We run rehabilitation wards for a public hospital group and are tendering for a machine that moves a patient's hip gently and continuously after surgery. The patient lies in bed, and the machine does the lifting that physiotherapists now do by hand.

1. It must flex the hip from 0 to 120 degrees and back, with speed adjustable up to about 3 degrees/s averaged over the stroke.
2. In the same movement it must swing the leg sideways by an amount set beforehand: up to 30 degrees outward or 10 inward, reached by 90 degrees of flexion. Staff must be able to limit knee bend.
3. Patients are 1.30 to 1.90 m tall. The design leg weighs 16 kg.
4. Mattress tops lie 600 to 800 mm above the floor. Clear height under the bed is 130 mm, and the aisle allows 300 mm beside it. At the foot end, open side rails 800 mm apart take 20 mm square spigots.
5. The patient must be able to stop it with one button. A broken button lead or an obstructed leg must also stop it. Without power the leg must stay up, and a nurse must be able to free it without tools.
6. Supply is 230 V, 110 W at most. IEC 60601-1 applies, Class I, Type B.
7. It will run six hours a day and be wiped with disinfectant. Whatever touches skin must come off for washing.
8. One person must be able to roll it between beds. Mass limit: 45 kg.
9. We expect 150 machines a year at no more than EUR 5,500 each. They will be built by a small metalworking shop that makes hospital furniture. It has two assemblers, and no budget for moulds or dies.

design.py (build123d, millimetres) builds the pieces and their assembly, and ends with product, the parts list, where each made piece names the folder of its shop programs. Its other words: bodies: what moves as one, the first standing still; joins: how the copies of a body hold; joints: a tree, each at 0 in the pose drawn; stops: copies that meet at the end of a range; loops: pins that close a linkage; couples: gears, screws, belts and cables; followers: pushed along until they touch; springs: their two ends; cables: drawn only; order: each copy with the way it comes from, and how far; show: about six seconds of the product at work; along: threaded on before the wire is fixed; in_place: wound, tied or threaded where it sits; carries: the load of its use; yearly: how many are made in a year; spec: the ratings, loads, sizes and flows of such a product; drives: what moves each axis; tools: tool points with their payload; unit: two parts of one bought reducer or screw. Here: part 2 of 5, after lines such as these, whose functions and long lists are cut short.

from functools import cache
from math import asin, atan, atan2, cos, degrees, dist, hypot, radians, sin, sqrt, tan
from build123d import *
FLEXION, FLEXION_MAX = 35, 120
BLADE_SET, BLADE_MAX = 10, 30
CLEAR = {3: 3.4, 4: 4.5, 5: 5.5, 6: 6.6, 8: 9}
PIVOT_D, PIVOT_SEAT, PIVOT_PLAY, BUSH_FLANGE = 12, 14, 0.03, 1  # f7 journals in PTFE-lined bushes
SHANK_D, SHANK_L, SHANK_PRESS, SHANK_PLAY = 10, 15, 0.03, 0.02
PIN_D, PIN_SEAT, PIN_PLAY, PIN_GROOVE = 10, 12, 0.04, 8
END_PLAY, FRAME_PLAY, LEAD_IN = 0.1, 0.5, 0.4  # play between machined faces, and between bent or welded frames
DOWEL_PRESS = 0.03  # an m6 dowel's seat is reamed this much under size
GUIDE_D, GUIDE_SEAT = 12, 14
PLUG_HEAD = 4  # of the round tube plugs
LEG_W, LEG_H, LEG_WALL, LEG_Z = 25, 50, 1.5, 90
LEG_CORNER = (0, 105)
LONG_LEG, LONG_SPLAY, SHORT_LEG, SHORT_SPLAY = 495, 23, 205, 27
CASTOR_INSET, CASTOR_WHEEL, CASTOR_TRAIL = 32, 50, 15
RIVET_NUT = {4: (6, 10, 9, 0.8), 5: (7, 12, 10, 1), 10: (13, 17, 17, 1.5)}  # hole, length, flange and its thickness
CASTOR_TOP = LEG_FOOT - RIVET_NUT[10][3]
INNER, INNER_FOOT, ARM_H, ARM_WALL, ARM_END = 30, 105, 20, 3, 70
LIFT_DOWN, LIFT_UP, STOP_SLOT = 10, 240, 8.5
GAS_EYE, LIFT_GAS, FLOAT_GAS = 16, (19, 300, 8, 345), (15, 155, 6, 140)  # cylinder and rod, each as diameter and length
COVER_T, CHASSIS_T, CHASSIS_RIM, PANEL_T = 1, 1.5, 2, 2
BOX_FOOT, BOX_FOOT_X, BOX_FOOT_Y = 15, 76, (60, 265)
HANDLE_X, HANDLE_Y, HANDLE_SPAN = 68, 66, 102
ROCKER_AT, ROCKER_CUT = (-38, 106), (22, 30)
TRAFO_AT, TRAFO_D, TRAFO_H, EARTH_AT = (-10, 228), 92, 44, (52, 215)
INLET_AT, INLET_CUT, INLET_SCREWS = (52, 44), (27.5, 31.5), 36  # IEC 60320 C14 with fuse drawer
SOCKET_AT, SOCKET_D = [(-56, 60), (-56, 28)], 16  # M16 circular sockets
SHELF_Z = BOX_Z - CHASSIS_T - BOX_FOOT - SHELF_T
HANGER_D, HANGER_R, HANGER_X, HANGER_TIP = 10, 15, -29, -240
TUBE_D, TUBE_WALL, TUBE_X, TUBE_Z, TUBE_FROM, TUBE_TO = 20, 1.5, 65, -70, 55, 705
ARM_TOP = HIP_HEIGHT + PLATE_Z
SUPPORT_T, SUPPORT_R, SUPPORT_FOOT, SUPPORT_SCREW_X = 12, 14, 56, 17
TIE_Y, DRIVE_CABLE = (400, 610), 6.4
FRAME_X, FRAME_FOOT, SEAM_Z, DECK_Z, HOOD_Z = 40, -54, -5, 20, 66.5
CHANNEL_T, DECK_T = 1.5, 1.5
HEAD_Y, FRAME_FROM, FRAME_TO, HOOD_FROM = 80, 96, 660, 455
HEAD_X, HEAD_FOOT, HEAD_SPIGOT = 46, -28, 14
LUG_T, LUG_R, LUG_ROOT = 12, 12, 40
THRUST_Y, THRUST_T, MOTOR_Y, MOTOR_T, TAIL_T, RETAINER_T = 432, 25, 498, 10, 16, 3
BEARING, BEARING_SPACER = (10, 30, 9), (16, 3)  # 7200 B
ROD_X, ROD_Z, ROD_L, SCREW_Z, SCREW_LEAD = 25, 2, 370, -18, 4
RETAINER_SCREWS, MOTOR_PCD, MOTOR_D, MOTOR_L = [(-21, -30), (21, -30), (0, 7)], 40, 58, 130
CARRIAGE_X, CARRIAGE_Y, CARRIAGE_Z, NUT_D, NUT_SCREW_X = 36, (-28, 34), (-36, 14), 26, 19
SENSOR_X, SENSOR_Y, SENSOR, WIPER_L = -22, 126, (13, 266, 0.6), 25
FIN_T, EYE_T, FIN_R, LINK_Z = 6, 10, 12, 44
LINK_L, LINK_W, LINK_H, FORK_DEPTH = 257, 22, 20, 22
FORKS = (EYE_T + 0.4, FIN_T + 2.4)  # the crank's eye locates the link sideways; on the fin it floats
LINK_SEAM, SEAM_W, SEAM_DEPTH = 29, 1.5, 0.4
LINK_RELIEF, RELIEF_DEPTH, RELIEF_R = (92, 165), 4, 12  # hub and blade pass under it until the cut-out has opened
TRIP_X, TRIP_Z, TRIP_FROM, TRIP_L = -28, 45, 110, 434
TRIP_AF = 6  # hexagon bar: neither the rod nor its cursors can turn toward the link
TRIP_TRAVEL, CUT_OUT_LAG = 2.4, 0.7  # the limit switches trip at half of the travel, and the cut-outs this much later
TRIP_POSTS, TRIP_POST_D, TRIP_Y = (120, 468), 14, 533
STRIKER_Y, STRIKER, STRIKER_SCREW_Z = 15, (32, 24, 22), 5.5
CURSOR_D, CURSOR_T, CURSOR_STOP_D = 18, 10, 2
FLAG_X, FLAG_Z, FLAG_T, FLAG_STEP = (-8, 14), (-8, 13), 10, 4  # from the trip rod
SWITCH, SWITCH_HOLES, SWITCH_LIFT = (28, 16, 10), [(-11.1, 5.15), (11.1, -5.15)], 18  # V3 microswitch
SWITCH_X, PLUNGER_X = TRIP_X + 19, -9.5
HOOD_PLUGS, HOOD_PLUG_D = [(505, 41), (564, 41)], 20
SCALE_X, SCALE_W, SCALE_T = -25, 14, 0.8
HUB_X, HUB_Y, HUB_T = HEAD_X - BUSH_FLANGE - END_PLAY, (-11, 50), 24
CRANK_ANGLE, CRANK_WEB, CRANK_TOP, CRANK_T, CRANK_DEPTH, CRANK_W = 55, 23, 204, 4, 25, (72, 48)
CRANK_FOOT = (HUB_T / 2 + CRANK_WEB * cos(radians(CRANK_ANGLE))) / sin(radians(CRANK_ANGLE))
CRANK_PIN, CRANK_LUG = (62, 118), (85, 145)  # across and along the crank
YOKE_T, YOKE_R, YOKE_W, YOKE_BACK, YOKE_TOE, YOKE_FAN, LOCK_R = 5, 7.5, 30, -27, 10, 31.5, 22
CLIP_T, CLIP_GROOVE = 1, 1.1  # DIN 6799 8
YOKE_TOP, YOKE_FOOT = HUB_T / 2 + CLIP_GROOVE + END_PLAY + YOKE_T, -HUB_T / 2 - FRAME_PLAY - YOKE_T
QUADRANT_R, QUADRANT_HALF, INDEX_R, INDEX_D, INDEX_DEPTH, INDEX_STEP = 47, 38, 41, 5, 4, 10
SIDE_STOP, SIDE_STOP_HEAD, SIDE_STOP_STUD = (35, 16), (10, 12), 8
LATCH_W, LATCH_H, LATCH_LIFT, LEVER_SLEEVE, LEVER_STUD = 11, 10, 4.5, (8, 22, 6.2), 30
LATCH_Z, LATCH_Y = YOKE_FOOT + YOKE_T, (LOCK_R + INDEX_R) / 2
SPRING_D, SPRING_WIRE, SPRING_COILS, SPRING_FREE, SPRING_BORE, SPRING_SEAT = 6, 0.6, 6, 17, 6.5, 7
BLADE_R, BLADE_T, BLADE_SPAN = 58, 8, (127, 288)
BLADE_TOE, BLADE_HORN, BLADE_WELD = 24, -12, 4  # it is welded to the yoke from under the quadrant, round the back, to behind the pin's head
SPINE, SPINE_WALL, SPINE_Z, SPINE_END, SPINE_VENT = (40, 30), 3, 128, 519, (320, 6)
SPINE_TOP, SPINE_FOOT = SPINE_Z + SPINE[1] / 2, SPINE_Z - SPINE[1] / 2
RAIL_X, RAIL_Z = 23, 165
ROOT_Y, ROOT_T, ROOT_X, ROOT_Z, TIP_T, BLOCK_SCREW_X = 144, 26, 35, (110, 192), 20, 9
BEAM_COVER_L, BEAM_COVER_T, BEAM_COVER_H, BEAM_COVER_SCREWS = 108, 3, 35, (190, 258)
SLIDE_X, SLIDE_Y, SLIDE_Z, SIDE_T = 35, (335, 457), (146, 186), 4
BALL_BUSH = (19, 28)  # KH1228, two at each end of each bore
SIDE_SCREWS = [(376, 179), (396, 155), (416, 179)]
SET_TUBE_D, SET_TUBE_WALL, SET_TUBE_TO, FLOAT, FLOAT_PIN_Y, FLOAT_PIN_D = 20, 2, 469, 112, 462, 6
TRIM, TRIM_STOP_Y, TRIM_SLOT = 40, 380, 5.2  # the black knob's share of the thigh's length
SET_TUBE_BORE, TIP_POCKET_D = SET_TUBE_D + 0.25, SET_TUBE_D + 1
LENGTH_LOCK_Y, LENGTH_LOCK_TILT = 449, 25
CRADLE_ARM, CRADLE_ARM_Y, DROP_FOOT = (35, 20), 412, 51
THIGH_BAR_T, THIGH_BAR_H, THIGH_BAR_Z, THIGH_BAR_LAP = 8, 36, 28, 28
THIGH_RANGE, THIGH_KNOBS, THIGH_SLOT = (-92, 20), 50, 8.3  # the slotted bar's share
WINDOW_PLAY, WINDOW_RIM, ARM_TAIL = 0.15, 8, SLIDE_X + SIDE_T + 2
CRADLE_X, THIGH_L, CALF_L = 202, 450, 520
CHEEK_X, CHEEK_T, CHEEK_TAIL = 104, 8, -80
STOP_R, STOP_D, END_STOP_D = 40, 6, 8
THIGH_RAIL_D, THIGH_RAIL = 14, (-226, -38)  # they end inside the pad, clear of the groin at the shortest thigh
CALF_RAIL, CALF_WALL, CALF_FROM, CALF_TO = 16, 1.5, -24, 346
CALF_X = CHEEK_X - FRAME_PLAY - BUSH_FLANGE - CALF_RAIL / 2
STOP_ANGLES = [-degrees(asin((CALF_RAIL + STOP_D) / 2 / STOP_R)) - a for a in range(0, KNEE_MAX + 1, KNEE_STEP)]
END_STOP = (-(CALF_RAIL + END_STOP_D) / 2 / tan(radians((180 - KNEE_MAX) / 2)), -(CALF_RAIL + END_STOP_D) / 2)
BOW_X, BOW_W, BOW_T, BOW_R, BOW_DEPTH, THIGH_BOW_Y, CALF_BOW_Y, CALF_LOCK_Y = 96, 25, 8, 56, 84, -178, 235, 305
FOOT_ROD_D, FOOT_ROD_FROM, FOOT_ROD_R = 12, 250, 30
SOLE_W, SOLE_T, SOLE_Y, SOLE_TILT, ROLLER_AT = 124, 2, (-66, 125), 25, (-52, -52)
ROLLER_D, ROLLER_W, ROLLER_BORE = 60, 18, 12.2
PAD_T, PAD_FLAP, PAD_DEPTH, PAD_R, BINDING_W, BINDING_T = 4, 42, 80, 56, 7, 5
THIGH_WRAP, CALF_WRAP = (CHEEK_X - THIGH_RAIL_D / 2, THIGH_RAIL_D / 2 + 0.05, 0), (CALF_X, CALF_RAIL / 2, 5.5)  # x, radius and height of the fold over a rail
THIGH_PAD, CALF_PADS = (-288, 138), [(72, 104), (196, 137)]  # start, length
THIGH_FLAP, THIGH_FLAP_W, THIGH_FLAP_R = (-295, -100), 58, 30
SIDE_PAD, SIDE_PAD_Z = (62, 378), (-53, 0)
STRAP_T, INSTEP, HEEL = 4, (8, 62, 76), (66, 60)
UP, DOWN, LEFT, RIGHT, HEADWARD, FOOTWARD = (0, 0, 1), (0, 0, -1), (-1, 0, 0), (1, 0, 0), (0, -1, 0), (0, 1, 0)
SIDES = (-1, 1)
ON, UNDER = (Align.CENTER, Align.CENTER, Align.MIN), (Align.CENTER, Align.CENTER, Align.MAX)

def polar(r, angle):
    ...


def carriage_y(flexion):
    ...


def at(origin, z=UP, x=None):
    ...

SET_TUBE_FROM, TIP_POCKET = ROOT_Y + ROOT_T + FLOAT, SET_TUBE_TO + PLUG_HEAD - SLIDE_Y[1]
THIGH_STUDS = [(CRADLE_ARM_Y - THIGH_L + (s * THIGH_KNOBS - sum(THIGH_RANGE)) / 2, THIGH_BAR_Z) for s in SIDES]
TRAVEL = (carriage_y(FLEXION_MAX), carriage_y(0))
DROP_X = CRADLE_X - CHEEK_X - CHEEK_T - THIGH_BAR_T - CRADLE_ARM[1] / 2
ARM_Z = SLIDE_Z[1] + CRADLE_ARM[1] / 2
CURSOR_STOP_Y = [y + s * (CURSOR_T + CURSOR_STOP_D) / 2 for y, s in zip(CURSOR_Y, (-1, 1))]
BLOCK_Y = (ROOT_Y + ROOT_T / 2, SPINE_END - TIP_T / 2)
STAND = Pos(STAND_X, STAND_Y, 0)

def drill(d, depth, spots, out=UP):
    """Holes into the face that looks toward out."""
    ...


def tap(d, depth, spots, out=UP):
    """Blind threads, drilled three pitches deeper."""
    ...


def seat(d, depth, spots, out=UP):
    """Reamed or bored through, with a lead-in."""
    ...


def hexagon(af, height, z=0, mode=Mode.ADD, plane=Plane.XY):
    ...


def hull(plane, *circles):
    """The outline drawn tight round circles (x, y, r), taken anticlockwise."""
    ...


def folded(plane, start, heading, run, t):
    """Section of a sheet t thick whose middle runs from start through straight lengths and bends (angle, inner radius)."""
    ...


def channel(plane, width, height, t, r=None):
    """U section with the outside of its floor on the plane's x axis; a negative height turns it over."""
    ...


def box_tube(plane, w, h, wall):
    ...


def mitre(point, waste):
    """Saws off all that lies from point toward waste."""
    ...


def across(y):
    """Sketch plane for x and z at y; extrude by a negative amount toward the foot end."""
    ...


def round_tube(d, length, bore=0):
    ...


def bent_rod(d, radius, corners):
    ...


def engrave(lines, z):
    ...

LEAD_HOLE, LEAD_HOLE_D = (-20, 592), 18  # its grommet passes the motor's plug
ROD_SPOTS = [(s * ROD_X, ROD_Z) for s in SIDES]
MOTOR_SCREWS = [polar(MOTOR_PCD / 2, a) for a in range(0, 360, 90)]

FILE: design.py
def make_lug():
    """One lug takes the blade's whole side force: 1.7 kN bend its root with 142 MPa. Both eyes are reamed in line after welding."""
    root = LUG_ROOT / 2
    with BuildPart() as lug:
        extrude(hull(Plane.XY, (0, 0, LUG_R), (HEAD_Y, -root, 0), (FRAME_FROM, -root, 0), (FRAME_FROM, root, 0), (HEAD_Y, root, 0)), LUG_T, UP)
        seat(PIVOT_SEAT, LUG_T, [(0, 0, LUG_T)])
    return lug.part


HIP_JOURNAL, ROLL_JOURNAL = LUG_T + BUSH_FLANGE, SUPPORT_T + BUSH_FLANGE + FRAME_PLAY


def pivot(journal, shank, bore=0):
    """Its origin is the shoulder on which it stops."""
    with BuildPart() as pin:
        Cylinder((PIVOT_D - PIVOT_PLAY) / 2, journal, align=ON)
        Cylinder(shank / 2, SHANK_L, align=UNDER)
        chamfer([pin.edges().sort_by(Axis.Z)[k] for k in (0, -1)], LEAD_IN)
        if bore:
            Hole(bore / 2)
    return pin.part


def make_roll_pivot():
    return pivot(ROLL_JOURNAL, SHANK_D + SHANK_PRESS)


def make_hip_pivot():
    """It slips into the hub, and a screw through it draws it home."""
    return pivot(HIP_JOURNAL, SHANK_D - SHANK_PLAY, CLEAR[5])


STRIKER_SCREWS = [(STRIKER_Y + STRIKER[1] / 2, TRIP_Z + s * STRIKER_SCREW_Z) for s in SIDES]


def make_carriage():
    """Its origin lies under the link's pin, on axis B."""
    (y0, y1), (z0, z1) = CARRIAGE_Y, CARRIAGE_Z
    with BuildPart() as carriage:
        with BuildSketch(Plane.XY.offset(z0)):
            with Locations((0, y0)):
                RectangleRounded(2 * CARRIAGE_X, y1 - y0, 2, align=(Align.CENTER, Align.MIN))
        extrude(amount=z1 - z0)
        with BuildSketch(Plane.XY.offset(z1)):
            with Locations((0, -FIN_R)):
                RectangleRounded(FIN_T, y1 + FIN_R, 1, align=(Align.CENTER, Align.MIN))
        extrude(amount=LINK_Z + FIN_R - z1)
        seat(NUT_D, y1 - y0, [(0, y1, SCREW_Z)], FOOTWARD)
        seat(GUIDE_SEAT, y1 - y0, [(x, y1, z) for x, z in ROD_SPOTS], FOOTWARD)
        tap(5, 12, [(s * NUT_SCREW_X, y1, SCREW_Z) for s in SIDES], FOOTWARD)
        tap(6, 12, [(SENSOR_X, 0, z0)], DOWN)
        seat(PIN_SEAT, FIN_T, [(FIN_T / 2, 0, LINK_Z)], RIGHT)
        drill(CLEAR[4], FIN_T, [(FIN_T / 2, y, z) for y, z in STRIKER_SCREWS], RIGHT)
    return carriage.part


def make_striker():
    """Its origin lies on the trip rod."""
    w, t, h = STRIKER
    face = -FIN_T / 2 - TRIP_X
    with BuildPart() as striker:
        with BuildSketch(Plane.XZ):
            with Locations((face, 0)):
                RectangleRounded(w, h, 1.5, align=(Align.MAX, Align.CENTER))
        extrude(amount=t, dir=FOOTWARD)
        drill(TRIP_AF + 2, t, [(0, 0, 0)], HEADWARD)
        tap(4, 12, [(face, t / 2, s * STRIKER_SCREW_Z) for s in SIDES], RIGHT)
    return striker.part


RELIEF_Y = RELIEF_DEPTH - LINK_H / 2 - RELIEF_R


def make_link():
    with BuildPart() as link:
        with BuildSketch():
            with Locations((LINK_L / 2, 0)):
                SlotCenterToCenter(LINK_L, LINK_H)
            with Locations((sum(LINK_RELIEF) / 2, RELIEF_Y)):
                SlotCenterToCenter(LINK_RELIEF[1] - LINK_RELIEF[0], 2 * RELIEF_R, mode=Mode.SUBTRACT)
        extrude(amount=LINK_W / 2, both=True)
        with BuildSketch(Plane.XZ):
            for x, fork in zip((0, LINK_L), FORKS):
                with Locations((x, 0)):
                    SlotCenterToCenter(2 * FORK_DEPTH, fork)
        extrude(amount=LINK_H, both=True, mode=Mode.SUBTRACT)
        with Locations(*[(LINK_SEAM, 0, s * LINK_W / 2) for s in SIDES]):  # the seam of the crank's fork
            Box(SEAM_W, LINK_H, 2 * SEAM_DEPTH, mode=Mode.SUBTRACT)
        seat(PIN_D, LINK_W, [(0, 0, LINK_W / 2), (LINK_L, 0, LINK_W / 2)])
    return link.part


PIN_GRIP = LINK_W + 4 * END_PLAY
BLADE_PIN_GRIP = YOKE_T + 2 * END_PLAY
KNEE_PIN_GRIP = END_PLAY + CHEEK_T + BUSH_FLANGE + CALF_RAIL + 2 * FRAME_PLAY


def make_pin(grip=PIN_GRIP, tail=3.5):
    with BuildPart() as pin:
        Cylinder(8, 2.5, align=ON)
        Cylinder((PIN_D - PIN_PLAY) / 2, grip + tail, align=UNDER)
        chamfer([pin.edges().sort_by(Axis.Z)[k] for k in (0, -1)], LEAD_IN)
        with BuildSketch(Plane.XY.offset(-grip)):
            Circle(PIN_D / 2)
            Circle(PIN_GROOVE / 2, mode=Mode.SUBTRACT)  # groove for DIN 6799 8
        extrude(amount=-CLIP_GROOVE, mode=Mode.SUBTRACT)
    return pin.part


def make_blade_pin():
    """Its clip lies between the yoke's upper leg and the hub, and its tail ends inside the lower leg, so the blade needs no notch."""
    return make_pin(BLADE_PIN_GRIP, YOKE_TOP - YOKE_T - YOKE_FOOT - 0.3)


def make_knee_pin():
    return make_pin(KNEE_PIN_GRIP)


def make_trip_rod():
    with BuildPart() as rod:
        hexagon(TRIP_AF, TRIP_L)
        drill(CURSOR_STOP_D, TRIP_AF, [(0, TRIP_AF / 2, y - TRIP_FROM) for y in CURSOR_STOP_Y], FOOTWARD)
    return rod.part


def make_trip_post():
    height = TRIP_Z - DECK_Z
    with BuildPart() as post:
        Cylinder(TRIP_POST_D / 2, height + 8, align=ON)
        chamfer(post.edges().sort_by(Axis.Z)[-1], 1.5)
        tap(4, 9, [(0, 0, 0)], DOWN)
        hexagon(TRIP_AF + 0.2, TRIP_POST_D, -TRIP_POST_D / 2, Mode.SUBTRACT, Plane((0, 0, height), RIGHT, FOOTWARD))
    return post.part


def make_flag():
    """Its origin lies on the trip rod. Its thick part presses the limit switches, and its thin part the cut-outs above them."""
    (x0, x1), (z0, z1) = FLAG_X, FLAG_Z
    with BuildPart() as flag:
        with BuildSketch(Plane.XZ):
            with Locations((x0, z0)):
                RectangleRounded(x1 - x0, z1 - z0, 1.5, align=Align.MIN)
        extrude(amount=FLAG_T / 2, both=True)
        with Locations(*[((x0 + x1) / 2, s * FLAG_T / 2, FLAG_STEP) for s in SIDES]):
            Box(x1 - x0, 2 * CUT_OUT_LAG, z1, align=ON, mode=Mode.SUBTRACT)
        hexagon(TRIP_AF + 0.1, FLAG_T, -FLAG_T / 2, Mode.SUBTRACT, Plane.XZ)
        drill(4, z1, [(0, 0, z1)])
    return flag.part


@cache
def make_cursor():
    with BuildPart() as cursor:
        Cylinder(CURSOR_D / 2, CURSOR_T)
        chamfer(cursor.edges().filter_by(GeomType.CIRCLE), LEAD_IN)
        hexagon(TRIP_AF + 0.1, CURSOR_T, -CURSOR_T / 2, Mode.SUBTRACT)
        drill(4, CURSOR_D / 2, [(0, -CURSOR_D / 2, 0)], HEADWARD)
    return cursor.part


def scale_ticks():
    """One for every 10 degrees of flexion, in a row for each cursor: where its face must stand for the limit switch to trip at that angle."""
    rows = [(s * SCALE_W / 2, carriage_y(a) - TRAVEL[0] + y - s * TRIP_TRAVEL / 2, s * (3.5 if a % 30 else 6)) for s, y in zip(SIDES, (0, STRIKER[1])) for a in range(0, FLEXION_MAX + 1, 10)]
    return [[(edge * 0.9, y), (edge - length, y)] for edge, y, length in rows]


def make_scale():
    with BuildPart() as strip:
        with BuildSketch():
            with Locations((0, -10)):
                RectangleRounded(SCALE_W, round(TRAVEL[1] - TRAVEL[0]) + STRIKER[1] + 20, 2, align=(Align.CENTER, Align.MIN))
        extrude(amount=SCALE_T)
        engrave(scale_ticks(), SCALE_T)
    return strip.part


# Beam


HUB_SEAT, HUB_THREAD, POCKET_TOP = SHANK_L + 1, 29, LATCH_Z + LATCH_H + LATCH_LIFT


def latch_outline(z, width):
    return hull(Plane.XY.offset(z), (0, LOCK_R, width / 2), (0, INDEX_R, width / 2))


def make_hub():
    y0, y1 = HUB_Y
    with BuildPart() as hub:
        with BuildSketch():
            Polygon((-HUB_X, y0), (HUB_X, y0), (HUB_X, -y0), (HUB_X - 4, y1), (4 - HUB_X, y1), (-HUB_X, -y0), align=None)
            fillet(vertices().group_by(Axis.Y)[-1], 3)
        extrude(amount=HUB_T / 2, both=True)
        seat(PIN_D, HUB_T, [(0, 0, HUB_T / 2)])
        extrude(latch_outline(POCKET_TOP, LATCH_W), HUB_T, DOWN, mode=Mode.SUBTRACT)
        drill(LEVER_SLEEVE[0] + 0.1, HUB_T / 2, [(0, LOCK_R, HUB_T / 2)])
        tap(4, SIDE_STOP_STUD + 1.5, [(s * SIDE_STOP[0], SIDE_STOP[1], -HUB_T / 2) for s in SIDES], DOWN)
        for s in SIDES:
            seat(SHANK_D, HUB_SEAT, [(s * HUB_X, 0, 0)], (s, 0, 0))
            tap(5, HUB_THREAD, [(s * HUB_X, 0, 0)], (s, 0, 0))
    return hub.part


def make_latch():
    """It slides in the hub's pocket. The lever lifts it, and its spring drops the index pin into the quadrant."""
    with BuildPart() as latch:
        extrude(latch_outline(0, LATCH_W - 0.06), LATCH_H, UP)
        drill(6, LATCH_H, [(0, LOCK_R, LATCH_H)])
        drill(SPRING_BORE, SPRING_SEAT, [(0, LATCH_Y, LATCH_H)])
        seat(INDEX_D - DOWEL_PRESS, LATCH_H, [(0, INDEX_R, 0)], DOWN)
    return latch.part


def make_latch_spring():
    return round_tube(SPRING_D, SPRING_SEAT + LATCH_LIFT, SPRING_D - 2 * SPRING_WIRE)


BLADE_SETTINGS = range(-BLADE_MAX, BLADE_MAX + 1, INDEX_STEP)


def crank_ticks():
    """One for each setting of the blade, ahead of the notch in the yoke's fan."""
    return [[(YOKE_FAN * sin(radians(a)), CRANK_FOOT + y) for y in (7, 12 if a % BLADE_MAX else 15)] for a in BLADE_SETTINGS]


def make_crank():
    """A tapered channel along y, the outside of its web on z = 0. The feet of its flanges stand on the hub."""
    t, bend = CRANK_T, 2 * CRANK_T
    foot, top = (w / 2 - bend for w in CRANK_W)
    with BuildPart() as crank:
        with BuildSketch():
            Polygon((-foot, CRANK_FOOT), (foot, CRANK_FOOT), (top, CRANK_TOP), (-top, CRANK_TOP), align=None)
        extrude(amount=t)
        for s in SIDES:
            start = Vector(s * foot, CRANK_FOOT)
            edge = Vector(s * top, CRANK_TOP) - start
            along = edge.normalized()
            out = Vector(s * along.Y, -s * along.X)
            extrude(folded(Plane(start, out, out.cross(Vector(UP))), (0, t / 2), 0, [(90, t)], t), edge.length, along)
            heel = [(-z / tan(radians(CRANK_ANGLE)) - t * out.Y) / along.Y for z in (bend + 2, CRANK_DEPTH)]
            points = [(0, bend), (edge.length, bend), (edge.length, CRANK_DEPTH), (heel[1], CRANK_DEPTH), (heel[0], bend + 2)]
            with BuildSketch(Plane(start + out * t, along, along.cross(Vector(UP)))):
                Polygon(*points, align=None)
            extrude(amount=t, dir=out)
        engrave(crank_ticks(), t)
    return crank.part


def make_crank_lug():
    with BuildPart() as lug:
        extrude(hull(Plane.XY, (CRANK_WEB, CRANK_LUG[1], 0), (CRANK_WEB, CRANK_LUG[0], 0), (*CRANK_PIN, FIN_R)), EYE_T / 2, both=True)
        seat(PIN_SEAT, EYE_T, [(*CRANK_PIN, EYE_T / 2)])
    return lug.part


SPINE_FROM = (CRANK_WEB + SPINE_Z * cos(radians(CRANK_ANGLE))) / sin(radians(CRANK_ANGLE))
BLOCK_SCREWS = [(s * BLOCK_SCREW_X, y) for y in BLOCK_Y for s in SIDES]


def make_spine():
    with BuildPart() as spine:
        extrude(box_tube(across(SPINE_END), *SPINE, SPINE_WALL), SPINE_END - SPINE_FROM + SPINE[1])
        mitre((0, SPINE_FROM, 0), (0, *polar(1, CRANK_ANGLE + 90)))
        drill(CLEAR[6], SPINE_WALL, [(*p, SPINE[1] / 2) for p in BLOCK_SCREWS])
        drill(11, SPINE_WALL, [(*p, -SPINE[1] / 2) for p in BLOCK_SCREWS], DOWN)  # lets the heads in
        drill(3, SPINE_WALL, [(0, y, -SPINE[1] / 2) for y in BEAM_COVER_SCREWS], DOWN)
        drill(4, SPINE_WALL, [(-SPINE[0] / 2, *SPINE_VENT)], LEFT)  # drains the plating bath
    return spine.part


def sector(z, r, half, *root):
    """An arc about axis C, with the outline's corners from its right end to the middle; the left half is their mirror."""
    with BuildSketch(Plane.XY.offset(z)) as leaf:
        with BuildLine():
            Polyline(polar(r, 90 + half), *[(-x, y) for x, y in root], *root[::-1], polar(r, 90 - half))
            CenterArc((0, 0), r, 90 - half, 2 * half)
        make_face()
    return leaf.sketch


def make_yoke():
    t, top = YOKE_T, YOKE_TOP - YOKE_T
    with BuildPart() as yoke:
        leg, bend = -YOKE_BACK - YOKE_R, (90, YOKE_R)
        extrude(folded(Plane.YZ, (0, top + t / 2), 180, [leg, bend, YOKE_TOP - YOKE_FOOT - 2 * (t + YOKE_R), bend, leg + YOKE_TOE], t), YOKE_W / 2, both=True)
        extrude(sector(top, YOKE_FAN, 46, (YOKE_W / 2, -4)), t, UP)
        with BuildSketch(Plane.XY.offset(top)):  # the lever's slot, and the notch by which the setting is read
            SlotArc(CenterArc((0, 0), LOCK_R, 90 - BLADE_MAX, 2 * BLADE_MAX, mode=Mode.PRIVATE), STOP_SLOT)
            with Locations((0, YOKE_FAN)):
                Rectangle(1.5, 1.5, rotation=45)
        extrude(amount=t, dir=UP, mode=Mode.SUBTRACT)
        drill(PIN_D, YOKE_TOP - YOKE_FOOT, [(0, 0, YOKE_TOP)])
    return yoke.part


def make_quadrant():
    """It is welded round the yoke's lower leg, which couldn't be bent so long; its holes are then drilled from axis C."""
    half = YOKE_W / 2
    with BuildPart() as quadrant:
        extrude(sector(YOKE_FOOT, QUADRANT_R, QUADRANT_HALF, (half + 6, -YOKE_TOE), (half, -YOKE_TOE), (half, YOKE_TOE)), YOKE_T, UP)
        drill(INDEX_D + 0.1, YOKE_T, [(*polar(INDEX_R, 90 + a), LATCH_Z) for a in BLADE_SETTINGS])
    return quadrant.part


def make_blade():
    """In the plane of the thigh's axis (x) and axis C (y). It grips the yoke on three sides, with a fillet weld along each face.

    The leg's 42 N m of roll are 840 N at the runners, and 115 MPa at the weld's toe.
    """
    back, top, lip = YOKE_BACK - YOKE_T, YOKE_TOP + FRAME_PLAY, BLADE_WELD + 1
    with BuildPart() as blade:
        with BuildSketch():
            with BuildLine():
                CenterArc((0, 0), BLADE_R, BLADE_SPAN[0], BLADE_SPAN[1] - BLADE_SPAN[0])
                mouth = [(BLADE_TOE, YOKE_FOOT), (back, YOKE_FOOT), (back, top), (BLADE_HORN, top), (BLADE_HORN, top + lip), (back, top + 2 * lip)]
                Polyline(polar(BLADE_R, BLADE_SPAN[1]), *mouth, polar(BLADE_R, BLADE_SPAN[0]))
            make_face()
            fillet(vertices().filter_by(lambda v: hypot(v.X, v.Y) > BLADE_R - 1), 2)
            fillet([vertices().sort_by_distance(p)[0] for p in mouth[1:3]], YOKE_T + YOKE_R - 0.5)
            fillet(vertices().sort_by_distance(mouth[-1])[0], BLADE_T)
        extrude(amount=BLADE_T / 2, both=True)
    return blade.part


RAIL_SPOTS = [s * RAIL_X for s in SIDES]


def beam_block(half, z0, z1, t, corner):
    """A block t long about the rails' plane, with its upper corners cut back."""
    with BuildSketch(Plane.XZ) as section:
        z0, z1 = z0 - RAIL_Z, z1 - RAIL_Z
        Polygon((-half, z0), (half, z0), (half, z1 - corner), (half - corner, z1), (corner - half, z1), (-half, z1 - corner), align=None)
    extrude(section.sketch, t, FOOTWARD)


def make_root_block():
    with BuildPart() as block:
        beam_block(ROOT_X, *ROOT_Z, ROOT_T, 16)
        with Locations((0, ROOT_T / 2, SPINE_TOP - RAIL_Z)):
            Box(SPINE[0] + 0.4, ROOT_T, SPINE_TOP, align=UNDER, mode=Mode.SUBTRACT)
        seat(GUIDE_D, ROOT_T, [(x, ROOT_T, 0) for x in RAIL_SPOTS], FOOTWARD)
        seat(FLOAT_GAS[0] + 0.25, ROOT_T, [(0, ROOT_T, 0)], FOOTWARD)
        drill(8, ROOT_Z[1] - RAIL_Z, [(0, ROOT_T / 2, ROOT_Z[1] - RAIL_Z)])
        tap(6, 11.5, [(s * BLOCK_SCREW_X, ROOT_T / 2, SPINE_TOP - RAIL_Z) for s in SIDES], DOWN)
        for s in SIDES:
            drill(5, ROOT_X - RAIL_X, [(s * ROOT_X, ROOT_T / 2, 0)], (s, 0, 0))
    return block.part


def make_tip_block():
    with BuildPart() as block:
        beam_block(SLIDE_X - 2, SPINE_TOP, SLIDE_Z[1] - 4, TIP_T, 7)
        seat(GUIDE_D, TIP_T, [(x, 0, 0) for x in RAIL_SPOTS], HEADWARD)
        drill(TIP_POCKET_D, TIP_POCKET, [(0, 0, 0)], HEADWARD)  # the set tube runs out into it
        tap(6, 11.5, [(s * BLOCK_SCREW_X, TIP_T / 2, SPINE_TOP - RAIL_Z) for s in SIDES], DOWN)
    return block.part


def make_beam_cover():
    with BuildPart() as cover:
        extrude(channel(Plane.XZ, 2 * ROOT_X, BEAM_COVER_H, BEAM_COVER_T, 4), BEAM_COVER_L, FOOTWARD)
        drill(CLEAR[3], BEAM_COVER_T, [(0, y - ROOT_Y - ROOT_T, 0) for y in BEAM_COVER_SCREWS], DOWN)
    return cover.part


LENGTH_LOCK = Vector(-sin(radians(LENGTH_LOCK_TILT)), 0, cos(radians(LENGTH_LOCK_TILT)))


def make_slide_block():
    """The leg's 42 N m of roll put 230 N on each ball bush, of the 510 that it bears."""
    y0, length, top = SLIDE_Y[0], SLIDE_Y[1] - SLIDE_Y[0], SLIDE_Z[1] - RAIL_Z
    with BuildPart() as block:
        with BuildSketch(Plane.XY.offset(top)):
            RectangleRounded(2 * SLIDE_X, length, 1.5, align=(Align.CENTER, Align.MIN))
        extrude(amount=SLIDE_Z[0] - SLIDE_Z[1])
        drill(GUIDE_D + 1, length, [(x, 0, 0) for x in RAIL_SPOTS], HEADWARD)
        for y, out in ((0, HEADWARD), (length, FOOTWARD)):
            seat(BALL_BUSH[0], 2 * BALL_BUSH[1], [(x, y, 0) for x in RAIL_SPOTS], out)
        seat(SET_TUBE_BORE, length, [(0, 0, 0)], HEADWARD)
        drill(8, top, [(0, CRADLE_ARM_Y - y0, top)])
        drill(5, top, [(0, TRIM_STOP_Y - y0, top)])
        drill(6, 1.5 * top, [LENGTH_LOCK * 1.5 * top + (0, LENGTH_LOCK_Y - y0, 0)], LENGTH_LOCK)
        for s in SIDES:
            tap(5, 9.5, [(s * SLIDE_X, y - y0, z - RAIL_Z) for y, z in SIDE_SCREWS], (s, 0, 0))
    return block.part


def make_side_plate():
    """The cross arm passes through the windows of both plates, which carry its moments whether the knob is tight or not."""
    (y0, y1), (z0, z1) = SLIDE_Y, SLIDE_Z
    w, h = (size + 2 * WINDOW_PLAY for size in CRADLE_ARM)
    rear, front, top = CRADLE_ARM_Y - w / 2 - WINDOW_RIM, CRADLE_ARM_Y + w / 2 + WINDOW_RIM, ARM_Z + h / 2 + WINDOW_RIM
    with BuildPart() as plate:
        with BuildSketch():
            Polygon((y0, z0), (y1 - 10, z0), (y1, z0 + 18), (y1, z1), (front, z1), (front, top), (rear, top), (rear, z1), (y0, z1), align=None)
            fillet(vertices(), 4)
            with Locations((CRADLE_ARM_Y, ARM_Z)):
                RectangleRounded(w, h, ARM_WALL, mode=Mode.SUBTRACT)
        extrude(amount=SIDE_T)
        drill(CLEAR[5], SIDE_T, [(*p, SIDE_T) for p in SIDE_SCREWS])
    return plate.part


def make_set_tube():
    """It slides over the gas spring, whose rod pushes on its cross pin. A set screw in its slot keeps the slide from being clamped where the float would be short."""
    with BuildPart() as tube:
        Cylinder(SET_TUBE_D / 2, SET_TUBE_TO - SET_TUBE_FROM, align=ON)
        Hole(SET_TUBE_D / 2 - SET_TUBE_WALL)
        drill(FLOAT_PIN_D, SET_TUBE_D, [(SET_TUBE_D / 2, 0, FLOAT_PIN_Y - SET_TUBE_FROM)], RIGHT)
        with BuildSketch(Plane.XZ):
            with Locations((0, TRIM_STOP_Y - TRIM / 2 - SET_TUBE_FROM)):
                SlotCenterToCenter(TRIM, TRIM_SLOT, rotation=90)
        extrude(amount=SET_TUBE_D, mode=Mode.SUBTRACT)
    return tube.part


# Cradle


def make_cross_arm():
    """This and the drop arm have their origin where their axes meet."""
    with BuildPart() as arm:
        extrude(box_tube(Plane.YZ.offset(-DROP_X - ARM_TAIL), *CRADLE_ARM, ARM_WALL), DROP_X + ARM_TAIL + CRADLE_ARM[1])
        mitre((0, 0, 0), (1, 0, -1))
        drill(12.1, CRADLE_ARM[1], [(-DROP_X, 0, CRADLE_ARM[1] / 2)])  # for the sleeve that takes the knob's force
    return arm.part


def make_drop_arm():
    with BuildPart() as arm:
        extrude(box_tube(Plane.XY.offset(DROP_FOOT - ARM_Z), *CRADLE_ARM[::-1], ARM_WALL), ARM_Z - DROP_FOOT + CRADLE_ARM[1])
        mitre((0, 0, 0), (-1, 0, 1))
    return arm.part


def make_thigh_bar():
    """Two knobs clamp the cradle in its slot at the thigh's length. Its back rises from both ends to the drop arm, and so takes the leg's twist.

    It is symmetric about that arm, and so serves on either side of the beam.
    """
    slot = THIGH_RANGE[1] - THIGH_RANGE[0] + THIGH_KNOBS
    r, top = THIGH_BAR_H / 2, DROP_FOOT + THIGH_BAR_LAP - THIGH_BAR_Z
    with BuildPart() as bar:
        extrude(hull(Plane.XY, (-slot / 2, 0, r), (slot / 2, 0, r), (0, top - r, r)), THIGH_BAR_T, UP)
        with BuildSketch():
            SlotCenterToCenter(slot, THIGH_SLOT)
        extrude(amount=THIGH_BAR_T, mode=Mode.SUBTRACT)
    return bar.part


def make_cheek():
    """Either cheek goes on the thigh bar, and both have the knee's stops: the one on the bar takes most of the calf's moment, which spares the thigh rails."""
    holes = [polar(STOP_R, a) for a in STOP_ANGLES[::-1]]
    with BuildPart() as cheek:
        extrude(hull(Plane.XY, *[(*p, 10) for p in (*THIGH_STUDS[::-1], (CHEEK_TAIL, 0), *holes[1:])]), CHEEK_T, UP)
        drill(PIN_D, CHEEK_T, [(0, 0, CHEEK_T)])
        drill(8, CHEEK_T, [(*p, CHEEK_T) for p in THIGH_STUDS + holes])
        drill(END_STOP_D - DOWEL_PRESS, CHEEK_T, [(*END_STOP, CHEEK_T)])
    return cheek.part


def make_thigh_rail():
    with BuildPart() as rail:
        Cylinder(THIGH_RAIL_D / 2, THIGH_RAIL[1] - THIGH_RAIL[0], align=ON)
        drill(6.5, 10, [(0, 0, 0)], DOWN)  # for the cap's stem
    return rail.part


def make_bow():
    with BuildPart() as bow:
        extrude(channel(Plane.XZ, 2 * BOW_X + BOW_T, BOW_DEPTH, BOW_T, BOW_R), BOW_W, FOOTWARD)
    return bow.part


def make_calf_rail():
    with BuildPart() as rail:
        extrude(box_tube(across(CALF_TO), CALF_RAIL, CALF_RAIL, CALF_WALL), CALF_TO - CALF_FROM)
        drill(PIN_SEAT, CALF_RAIL, [(CALF_RAIL / 2, 0, 0)], RIGHT)
        drill(CLEAR[6], CALF_WALL, [(0, CALF_LOCK_Y, -CALF_RAIL / 2)], DOWN)
    return rail.part


FOOT_ROD_Y = (SOLE_T + FOOT_ROD_D / 2) / cos(radians(SOLE_TILT))
FOOT_BOW = tuple((s * CALF_X, y, 0) for s, y in ((-1, FOOT_ROD_FROM - CALF_L), (-1, 0), (1, 0), (1, FOOT_ROD_FROM - CALF_L)))


def make_foot_bow():
    return bent_rod(FOOT_ROD_D, FOOT_ROD_R, FOOT_BOW)


def make_sole_plate():
    """The foot stands on z = 0; two ears under the heel carry the rollers."""
    t, bend, (y0, y1) = SOLE_T, 2 * SOLE_T, SOLE_Y
    with BuildPart() as plate:
        with BuildSketch():
            with Locations((0, y0)):
                Rectangle(SOLE_W - 2 * bend, y1 - y0, align=(Align.CENTER, Align.MIN))
            fillet(vertices().group_by(Axis.Y)[-1], 16)
        extrude(amount=-t)
        for s in SIDES:
            extrude(folded(across(y0), (s * (SOLE_W / 2 - bend), -t / 2), 90 - 90 * s, [(-90 * s, t)], t), 48, FOOTWARD)
            ear = hull(Plane.YZ.offset(s * (SOLE_W - t) / 2), (y0 + 48, -bend, 0), (y0, -bend, 0), (*ROLLER_AT, 14))
            extrude(ear, t / 2, both=True)
        drill(CLEAR[8], SOLE_W, [(SOLE_W / 2, *ROLLER_AT)], RIGHT)
    return plate.part


def make_roller():
    with BuildPart() as roller:
        Cylinder(ROLLER_D / 2, ROLLER_W, align=ON)
        chamfer(roller.edges().filter_by(GeomType.CIRCLE), 3)
        Hole(ROLLER_BORE / 2)
    return roller.part

@cache
def make_sling(wrap, length, t=PAD_T):
    """Quilted cloth that hangs between the rails and goes over them."""
    x, r, z = wrap
    flap, wall, trough = PAD_FLAP + z, PAD_DEPTH + z - PAD_R, (90, PAD_R - t)
    run = [flap, (-180, r), wall, trough, 2 * (x - r - PAD_R), trough, wall, (-180, r), flap]
    with BuildPart() as sling:
        extrude(folded(Plane.XZ, (-x - r - t / 2, -PAD_FLAP), 90, run, t), length, FOOTWARD)
    return sling.part


def make_thigh_pad():
    return make_sling(THIGH_WRAP, THIGH_PAD[1])


def make_knee_pad():
    return make_sling(CALF_WRAP, CALF_PADS[0][1])


def make_calf_pad():
    return make_sling(CALF_WRAP, CALF_PADS[1][1])


def make_thigh_binding():
    return make_sling(THIGH_WRAP, BINDING_W, BINDING_T)  # a tape folded over the edge


def make_calf_binding():
    return make_sling(CALF_WRAP, BINDING_W, BINDING_T)  # a tape folded over the edge


def flap_outline(inset):
    with BuildSketch() as outline:
        with Locations((0, sum(THIGH_FLAP) / 2)):
            Rectangle(THIGH_FLAP_W - inset, THIGH_FLAP[1] - THIGH_FLAP[0] - 2 * inset, align=(Align.MIN, Align.CENTER))
        fillet(vertices().group_by(Axis.X)[-1], THIGH_FLAP_R - inset)
    return outline.sketch


def make_thigh_flap():
    with BuildPart() as flap:
        extrude(flap_outline(BINDING_W), PAD_T / 2, both=True)
        with Locations((0, THIGH_PAD[0], 0)):  # the edge that is sewn to the pad, between its bindings
            Box(BINDING_T - PAD_T, THIGH_PAD[1], PAD_T, align=(Align.MAX, Align.MIN, Align.CENTER))
    return flap.part


def make_flap_binding():
    with BuildPart() as binding:  # a tape folded over the edge
        extrude(flap_outline(0) - flap_outline(BINDING_W), BINDING_T / 2, both=True)
    return binding.part


def make_side_pad():
    with BuildPart() as pad:
        Box(SIDE_PAD[1] - SIDE_PAD[0], SIDE_PAD_Z[1] - SIDE_PAD_Z[0], PAD_T, align=(Align.MIN, Align.MAX, Align.CENTER))
    return pad.part


def make_side_binding():
    with BuildPart() as binding:  # a tape folded over the edge
        Box(SIDE_PAD[1] - SIDE_PAD[0], BINDING_W, BINDING_T, align=(Align.MIN, Align.MIN, Align.CENTER))
    return binding.part


def sole_outline(grow):
    with BuildSketch() as outline:
        with Locations((0, sum(SOLE_Y) / 2)):
            RectangleRounded(SOLE_W + 2 * grow, SOLE_Y[1] - SOLE_Y[0] + 2 * grow, 16 + grow)
    return outline.sketch


def make_sole_pad():
    with BuildPart() as pad:
        extrude(sole_outline(-2), PAD_T)
    return pad.part


def make_sole_binding():
    with BuildPart() as binding:  # a tape folded over the edge
        extrude(sole_outline(BINDING_W - 2), BINDING_T)
        extrude(sole_outline(-2), BINDING_T, mode=Mode.SUBTRACT)
    return binding.part


def make_instep_strap():
    _, width, height = INSTEP
    with BuildPart() as strap:
        extrude(channel(Plane((0, 0, height), RIGHT, HEADWARD), SOLE_W - 8, -height, STRAP_T, 46), width, FOOTWARD)
    return strap.part


def make_heel_cup():
    with BuildPart() as cup:
        extrude(channel(Plane.XY, SOLE_W - 8, HEEL[0], STRAP_T, 42), HEEL[1], UP)
    return cup.part


# Bought parts


def round_step(d, z0, z1, mode=Mode.ADD):
    with Locations((0, 0, z0)):
        Cylinder(d / 2, z1 - z0, align=ON, mode=mode)


@cache
def cap_screw(d, length):
    head, key = {3: (5.5, 2.5), 4: (7, 3), 5: (8.5, 4), 6: (10, 5), 8: (13, 6)}[d]
    with BuildPart() as screw:
        round_step(head, 0, d)
        round_step(d, -length, 0)
        chamfer([screw.edges().sort_by(Axis.Z)[k] for k in (0, -1)], d / 10)
        hexagon(key, -d * 0.55, d, Mode.SUBTRACT)
    return screw.part


@cache
def button_screw(d, length):
    head, key = {3: (5.7, 2), 4: (7.6, 2.5), 5: (9.5, 3), 6: (10.5, 4)}[d]
    with BuildPart() as screw:
        with BuildSketch(Plane.XZ):
            with BuildLine():
                Polyline((0.4 * d, 0.55 * d), (0, 0.55 * d), (0, -length), (0.38 * d, -length), (d / 2, 0.12 * d - length), (d / 2, 0), (head / 2, 0), (head / 2, 0.08 * d))
                RadiusArc((0.4 * d, 0.55 * d), (head / 2, 0.08 * d), d)
            make_face()
        revolve()
        hexagon(key, -0.35 * d, 0.55 * d, Mode.SUBTRACT)
    return screw.part


@cache
def sunk_screw(d, length):
    with BuildPart() as screw:
        Cone(d / 2, 1.12 * d, 0.62 * d, align=UNDER)
        round_step(d, -length, 0)
        hexagon(d - 2, -0.4 * d, 0, Mode.SUBTRACT)
    return screw.part


@cache
def set_screw(d, length):
    with BuildPart() as screw:
        round_step(d, -length, 0)
        chamfer(screw.edges().sort_by(Axis.Z)[0], 0.12 * d)
        hexagon(d / 2, -0.45 * d, 0, Mode.SUBTRACT)
    return screw.part


@cache
def hex_nut(d, af, height):
    with BuildPart() as nut:
        hexagon(af, height)
        Hole(d / 2)
    return nut.part


@cache
def lock_nut(d):
    af, height, top = {6: (10, 5.2, 7), 8: (13, 6.8, 9.2)}[d]
    with BuildPart() as nut:
        hexagon(af, height)
        round_step(af - 0.8, height, top)
        Hole(d / 2)
    return nut.part


@cache
def dowel(d, length):
    with BuildPart() as pin:
        round_step(d, 0, length)
        chamfer(pin.edges().filter_by(GeomType.CIRCLE), d / 10)
    return pin.part


@cache
def e_clip(groove):
    outside = 2 * groove
    with BuildPart() as clip:
        with BuildSketch():
            Circle(outside / 2)
            Circle(groove / 2, mode=Mode.SUBTRACT)
            Rectangle(outside, 0.84 * groove, align=(Align.MIN, Align.CENTER), mode=Mode.SUBTRACT)
        extrude(amount=CLIP_T)
    return clip.part


@cache
def bush(bore, outside, length, flange=0):
    """From z = 0 down; a flange stands on z = 0."""
    with BuildPart() as sleeve:
        round_step(outside, -length, 0)
        if flange:
            round_step(bore + 8, 0, flange)
        Hole((bore + 0.04) / 2)
    return sleeve.part


@cache
def clinch_nut(d):
    body, height, shank = {3: (6.3, 1.5, 4.2), 4: (7.9, 2, 5.4)}[d]
    with BuildPart() as nut:
        round_step(body, 0, height)
        round_step(shank, -0.9, 0)
        Hole(d / 2)
    return nut.part


@cache
def rivet_nut(d):
    shank, length, flange, flange_t = RIVET_NUT[d]
    with BuildPart() as nut:
        round_step(flange, 0, flange_t)
        round_step(shank, 0, length)
        Hole(d / 2)
    return nut.part


@cache
def box_plug(w, h, wall, depth=12):
    with BuildPart() as plug:
        with BuildSketch():
            RectangleRounded(w, h, wall + 1)
        extrude(amount=4)
        fillet(plug.edges().group_by(Axis.Z)[-1], 1.5)
        extrude(box_tube(Plane.XY, w - 2 * wall, h - 2 * wall, 1.5), -depth)
    return plug.part


@cache
def round_plug(d, wall, depth=12):
    """Its three fins are larger than the tube's bore, and bend."""
    with BuildPart() as plug:
        round_step(d, 0, PLUG_HEAD)
        fillet(plug.edges().sort_by(Axis.Z)[-1], 2)
        round_step(d - 2 * wall - 3, -depth, 0)
        for z in (-depth / 3, -2 * depth / 3, -depth):
            round_step(d - 2 * wall + 0.5, z, z + 0.8)
    return plug.part


CASTOR_AXLE = (CASTOR_TRAIL, 0, CASTOR_WHEEL / 2 - CASTOR_TOP)


@cache
def castor_stem():
    with BuildPart() as stem:
        hexagon(19, -4)
        round_step(10, -12, 15)
        round_step(16, -14, -12)
    return stem.part


@cache
def castor_fork():
    x, _, z = CASTOR_AXLE
    with BuildPart() as fork:
        round_step(36, -11.9, -4.1)
        chamfer(fork.edges().sort_by(Axis.Z)[-1], 3)
        for s in SIDES:
            extrude(hull(across(s * 11), (-13, -10, 0), (x, z, 7), (32, -10, 0)), 1, both=True)
        with BuildSketch(Plane.XZ):  # brake pedal
            Polygon((12, -8), (12, -11.9), (36, -11.9), (54, -22), (56, -19), (37, -8), align=None)
        extrude(amount=12, both=True)
        with Locations(at(CASTOR_AXLE, FOOTWARD)):
            Cylinder(3, 27)
        Hole(5.05, 13)
    return fork.part


@cache
def castor_wheel():
    with BuildPart() as wheel:
        Cylinder(CASTOR_WHEEL / 2, 19.6)
        fillet(wheel.edges().filter_by(GeomType.CIRCLE), 5)
        Hole(3.05)
    return wheel.part


@cache
def star_knob(d, stud, point=0, neck=9, grip=(32, 10)):
    """The tip of its stud is the origin; point: the length of a plain pin before the thread."""
    with BuildPart() as knob:
        round_step(d, point, stud)
        if point:
            round_step(STOP_D, 0, point)
        round_step(d + 7, stud, stud + neck)
        with BuildSketch(Plane.XY.offset(stud + neck)):
            Circle(grip[0] / 2)
            with PolarLocations(0.58 * grip[0], 7):
                Circle(grip[0] / 6.4, mode=Mode.SUBTRACT)
            fillet(vertices(), 1.5)
        extrude(amount=grip[1])
    return knob.part


@cache
def mushroom_knob(stud, neck, point=0):
    with BuildPart() as knob:
        round_step(8, point, stud)
        if point:
            round_step(STOP_D, 0, point)
        round_step(15, stud, stud + neck + 2)
        round_step(46, stud + neck, stud + neck + 20)
        fillet(knob.edges().filter_by(lambda e: e.length > 100), 9)
    return knob.part


def lever_handle(z, reach):
    with Locations((0, 0, z)):
        Cone(9, 8, 20, align=ON)
    with BuildSketch(Plane((0, 0, z + 11), FOOTWARD, RIGHT)) as root:
        RectangleRounded(13, 14, 4)
    with BuildSketch(Plane((reach, 0, z + 11 + reach / 6), FOOTWARD, RIGHT)) as tip:
        RectangleRounded(10, 7, 3)
    loft([root.sketch, tip.sketch])


@cache
def clamp_lever(stud, reach):
    with BuildPart() as lever:
        round_step(8, 0, stud)
        round_step(13.5, stud, stud + 6)
        lever_handle(stud + 6, reach)
    return lever.part


@cache
def index_handle(reach):
    """Lifted, it leaves the teeth of its stud, which a key then turns alone."""
    with BuildPart() as handle:
        lever_handle(6, reach)
        Hole(4)
    return handle.part


@cache
def index_stud(length):
    with BuildPart() as stud:
        round_step(6, -length, 0)
        round_step(13.5, 0, 6)
        round_step(8, 6, 25)
        hexagon(3, -3, 25, Mode.SUBTRACT)
    return stud.part


@cache
def thumb_screw(stud, d, height):
    with BuildPart() as screw:
        round_step(4, -stud, 0)
        round_step(d, 0, height)
        chamfer(screw.edges().sort_by(Axis.Z)[-1], 1)
    return screw.part


def gas_eye(d, bore):
    """A barrel end about the origin, with its cross hole along x."""
    round_step(d, -GAS_EYE / 2, GAS_EYE / 2)
    drill(bore, d, [(d / 2, 0, 0)], RIGHT)


@cache
def gas_cylinder(sizes, bore):
    d, length, rod, _ = sizes
    with BuildPart() as cylinder:
        gas_eye(d, bore)
        round_step(rod + 4, GAS_EYE / 2, GAS_EYE)
        round_step(d, GAS_EYE, GAS_EYE + length)
        chamfer(cylinder.edges().sort_by(Axis.Z)[-1], 1)
        drill(rod + 0.05, length - 20, [(0, 0, GAS_EYE + length)])
    return cylinder.part


@cache
def gas_rod(sizes, bore):
    d, _, rod, length = sizes
    with BuildPart() as piston:
        gas_eye(d, bore)
        round_step(rod, GAS_EYE / 2, length)
    return piston.part


JOURNAL_Y, NUT_FLANGE = FRAME_FROM + 1 - THRUST_Y, 10
BEARING_NUT_Z = 2 * BEARING[2] + BEARING_SPACER[1]
COUPLING_Z, COUPLING_SCREWS, COUPLING_BORES = 29, (7, 28), (9, 10)


def shaft_flat(d, z0, z1, side=-1):
    with Locations((0, side * d / 2, z0)):
        Box(d, 2, z1 - z0, align=ON, mode=Mode.SUBTRACT)


@cache
def lead_screw():
    """The origin is the face of its first thrust bearing. Its journals lie within the thread's root of 11.5."""
    with BuildPart() as screw:
        round_step(9.98, JOURNAL_Y, 0)
        round_step(16, JOURNAL_Y + HEAD_SPIGOT + 1, -BEARING_SPACER[1])
        round_step(BEARING[0], -BEARING_SPACER[1], COUPLING_Z - 0.2)
        round_step(COUPLING_BORES[0] - 0.02, 0, 44)
        shaft_flat(COUPLING_BORES[0], 31, 44)
    return screw.part


@cache
def coupling():
    with BuildPart() as hubs:
        round_step(30, 0, 35)
        Hole(COUPLING_BORES[0] / 2)
        drill(COUPLING_BORES[1], 19, [(0, 0, 35)])
        drill(5, 15, [(0, -15, z) for z in COUPLING_SCREWS], HEADWARD)
    return hubs.part


@cache
def motor_shaft():
    with BuildPart() as shaft:
        round_step(10, -9.5, 30)
        shaft_flat(10, 13, 30, 1)
    return shaft.part


@cache
def lead_nut():
    with BuildPart() as nut:
        with BuildSketch():
            Circle(24)
            Rectangle(48, 28, mode=Mode.INTERSECT)
        extrude(amount=NUT_FLANGE)
        round_step(NUT_D - 0.05, -34, 0)
        Hole(8.1)
        drill(CLEAR[5], NUT_FLANGE, [(s * NUT_SCREW_X, 0, NUT_FLANGE) for s in SIDES])
    return nut.part


@cache
def gearmotor():
    with BuildPart() as motor:
        round_step(MOTOR_D, -MOTOR_L + 8, 0)
        round_step(MOTOR_D - 8, -MOTOR_L, 0)
        round_step(24.95, 0, 3)
        drill(10.1, 13, [(0, 0, 3)])
        drill(5, 10, [(*p, 0) for p in MOTOR_SCREWS])
    return motor.part


@cache
def microswitch():
    with BuildPart() as switch:
        Box(*SWITCH, align=ON)
        drill(3.1, SWITCH[2], [(*p, SWITCH[2]) for p in SWITCH_HOLES])
        drill(3.1, 5, [(PLUNGER_X, -SWITCH[1] / 2, SWITCH[2] / 2)], HEADWARD)
        with Locations((SWITCH[0] / 2 + 4, 0, SWITCH[2] / 2)), GridLocations(0, 8, 1, 2):
            Box(8, 0.8, 4.8)
    return switch.part


@cache
def travel_sensor():
    with BuildPart() as strip:
        Box(*SENSOR, align=(Align.CENTER, Align.MIN, Align.MIN))
    return strip.part


@cache
def wiper():
    """The tip of its sprung nose is the origin."""
    with BuildPart() as plunger:
        round_step(3, 0, 3)
        chamfer(plunger.edges().sort_by(Axis.Z)[0], 1)
        round_step(6, 3, WIPER_L)
    return plunger.part


@cache
def hood_plug():
    with BuildPart() as plug:
        round_step(HOOD_PLUG_D + 4, 0, 1.5)
        chamfer(plug.edges().sort_by(Axis.Z)[-1], 1)
        round_step(HOOD_PLUG_D, -5, 0)
        round_step(HOOD_PLUG_D + 0.8, -DECK_T - 1, -DECK_T)  # barb
        round_step(HOOD_PLUG_D - 2, -5, 0, Mode.SUBTRACT)
    return plug.part


@cache
def gland():
    with BuildPart() as body:
        round_step(12, -8, 6)
        hexagon(15, 3.5)
        round_step(16.7, 5.5, 22)
        chamfer(body.edges().sort_by(Axis.Z)[-1], 2)
        Hole(3.3)
    return body.part


@cache
def grommet():
    with BuildPart() as ring:
        round_step(LEAD_HOLE_D + 4, 0, 2)
        round_step(LEAD_HOLE_D, -DECK_T, 0)
        round_step(LEAD_HOLE_D + 1.2, -DECK_T - 1.5, -DECK_T)
        Hole(LEAD_HOLE_D / 2 - 1.8)
    return ring.part


@cache
def end_cap(d):
    with BuildPart() as cap:
        round_step(d, 0, 6)
        fillet(cap.edges().sort_by(Axis.Z)[-1], 5)
        round_step(6.8, -8, 0)
    return cap.part


@cache
def cable_tie():
    """Round a base tube, along z, and the drive cable beside it on x."""
    circles = (0, TUBE_D / 2), ((TUBE_D + DRIVE_CABLE) / 2, DRIVE_CABLE / 2)
    with BuildPart() as tie:
        for grow, mode in ((1.2, Mode.ADD), (0, Mode.SUBTRACT)):
            extrude(hull(Plane.XY, *[(x, 0, r + grow) for x, r in circles]), 4.8, UP, mode=mode)
    return tie.part


@cache
def bow_handle():
    with BuildPart() as handle:
        add(bent_rod(9, 14, tuple((0, s * HANDLE_SPAN / 2, z) for s, z in ((-1, 0), (-1, 28), (1, 28), (1, 0)))))
        drill(4, 10, [(0, s * HANDLE_SPAN / 2, 0) for s in SIDES], DOWN)
    return handle.part


@cache
def rocker_housing():
    w, h = ROCKER_CUT
    with BuildPart() as housing:
        Box(w + 4, h + 3, 2.5, align=ON)
        with BuildSketch():
            RectangleRounded(w, h, 1)
        extrude(amount=-20)
        with Locations((0, 0, -PANEL_T)):  # barbs
            Box(8, h + 1.2, 2, align=UNDER)
        with Locations((0, 0, 2.5)):
            Box(w - 2, h - 4, 10, align=UNDER, mode=Mode.SUBTRACT)
        with Locations((0, 0, -20)), GridLocations(11, 12, 2, 2):
            Box(6.3, 0.8, 8, align=UNDER)
    return housing.part


@cache
def rocker():
    with BuildPart() as paddle:
        with BuildSketch(Plane.YZ):
            Polygon((-11, -2), (11, -2), (11.5, 3.5), (0, 4), (-10.5, 7), align=None)
        extrude(amount=(ROCKER_CUT[0] - 2.1) / 2, both=True)
    return paddle.part


@cache
def panel_lamp():
    with BuildPart() as lamp:
        round_step(10, 0, 2.5)
        chamfer(lamp.edges().sort_by(Axis.Z)[-1], 1)
        round_step(8, -14, 0)
    return lamp.part


@cache
def potentiometer():
    with BuildPart() as pot:
        round_step(24, -11, 0)
        round_step(10, 0, 8)
        drill(6.05, 12, [(0, 0, 8)])
    return pot.part


@cache
def pot_knob():
    with BuildPart() as knob:
        Cone(11, 8, 19, align=ON)
        drill(18.6, 6.5, [(0, 0, 0)], DOWN)
        drill(6, 16, [(0, 0, 0)], DOWN)
    return knob.part


@cache
def box_foot():
    with BuildPart() as foot:
        Cone(7.5, 9, BOX_FOOT, align=UNDER)
        drill(9, BOX_FOOT - 4, [(0, 0, -BOX_FOOT)], DOWN)
        Hole(2.1)
    return foot.part


@cache
def transformer():
    with BuildPart() as toroid:
        round_step(TRAFO_D, 0, TRAFO_H)
        fillet(toroid.edges().filter_by(GeomType.CIRCLE), 10)
        Hole(CLEAR[6] / 2)
    return toroid.part


@cache
def mains_inlet():
    with BuildPart() as inlet:
        with BuildSketch():
            RectangleRounded(INLET_SCREWS + 9, INLET_CUT[1] + 3, 4)
        extrude(amount=3)
        with BuildSketch():
            RectangleRounded(INLET_CUT[0] - 0.5, INLET_CUT[1] - 0.5, 2)
        extrude(amount=-22)
        with Locations((0, 5, 3)):
            Box(24, 16, 17, align=UNDER, mode=Mode.SUBTRACT)
        drill(CLEAR[3], 3, [(s * INLET_SCREWS / 2, 0, 3) for s in SIDES])
    return inlet.part


@cache
def panel_socket():
    with BuildPart() as socket:
        round_step(19, 0, 2)
        round_step(SOCKET_D, -12, 7)
        drill(12, 9, [(0, 0, 7)])
    return socket.part


@cache
def cable_plug():
    with BuildPart() as plug:
        round_step(12, -9, 0)
        round_step(18, 0, 14)
        with Locations((0, 0, 14)):
            Cone(7.5, 5, 18, align=ON)
    return plug.part


@cache
def remote_grip():
    with BuildPart() as grip:
        round_step(28, 0, 100)
        fillet(grip.edges().filter_by(GeomType.CIRCLE), 5)
        drill(10.1, 6, [(0, 0, 100)])
    return grip.part


# Places that several copies share

LEGS = [STAND * Pos(LEG_CORNER[0], s * LEG_CORNER[1], LEG_Z) * Rot(0, 0, s * a) for a in (LONG_SPLAY, 180 - SHORT_SPLAY) for s in SIDES]
LEG_ENDS = [leg * Pos(length, 0, 0) for leg, length in zip(LEGS, (LONG_LEG, LONG_LEG, SHORT_LEG, SHORT_LEG))]
CASTORS = [Pos((end * Pos(-CASTOR_INSET, 0, CASTOR_TOP - LEG_Z)).position) * Rot(0, 0, a) for end, a in zip(LEG_ENDS, (170, 190, -108, -60))]
ELBOW = STAND * Pos(0, 0, ARM_TOP - ARM_H / 2)
HANGERS = STAND * Pos(0, 0, SHELF_Z - HANGER_D / 2)
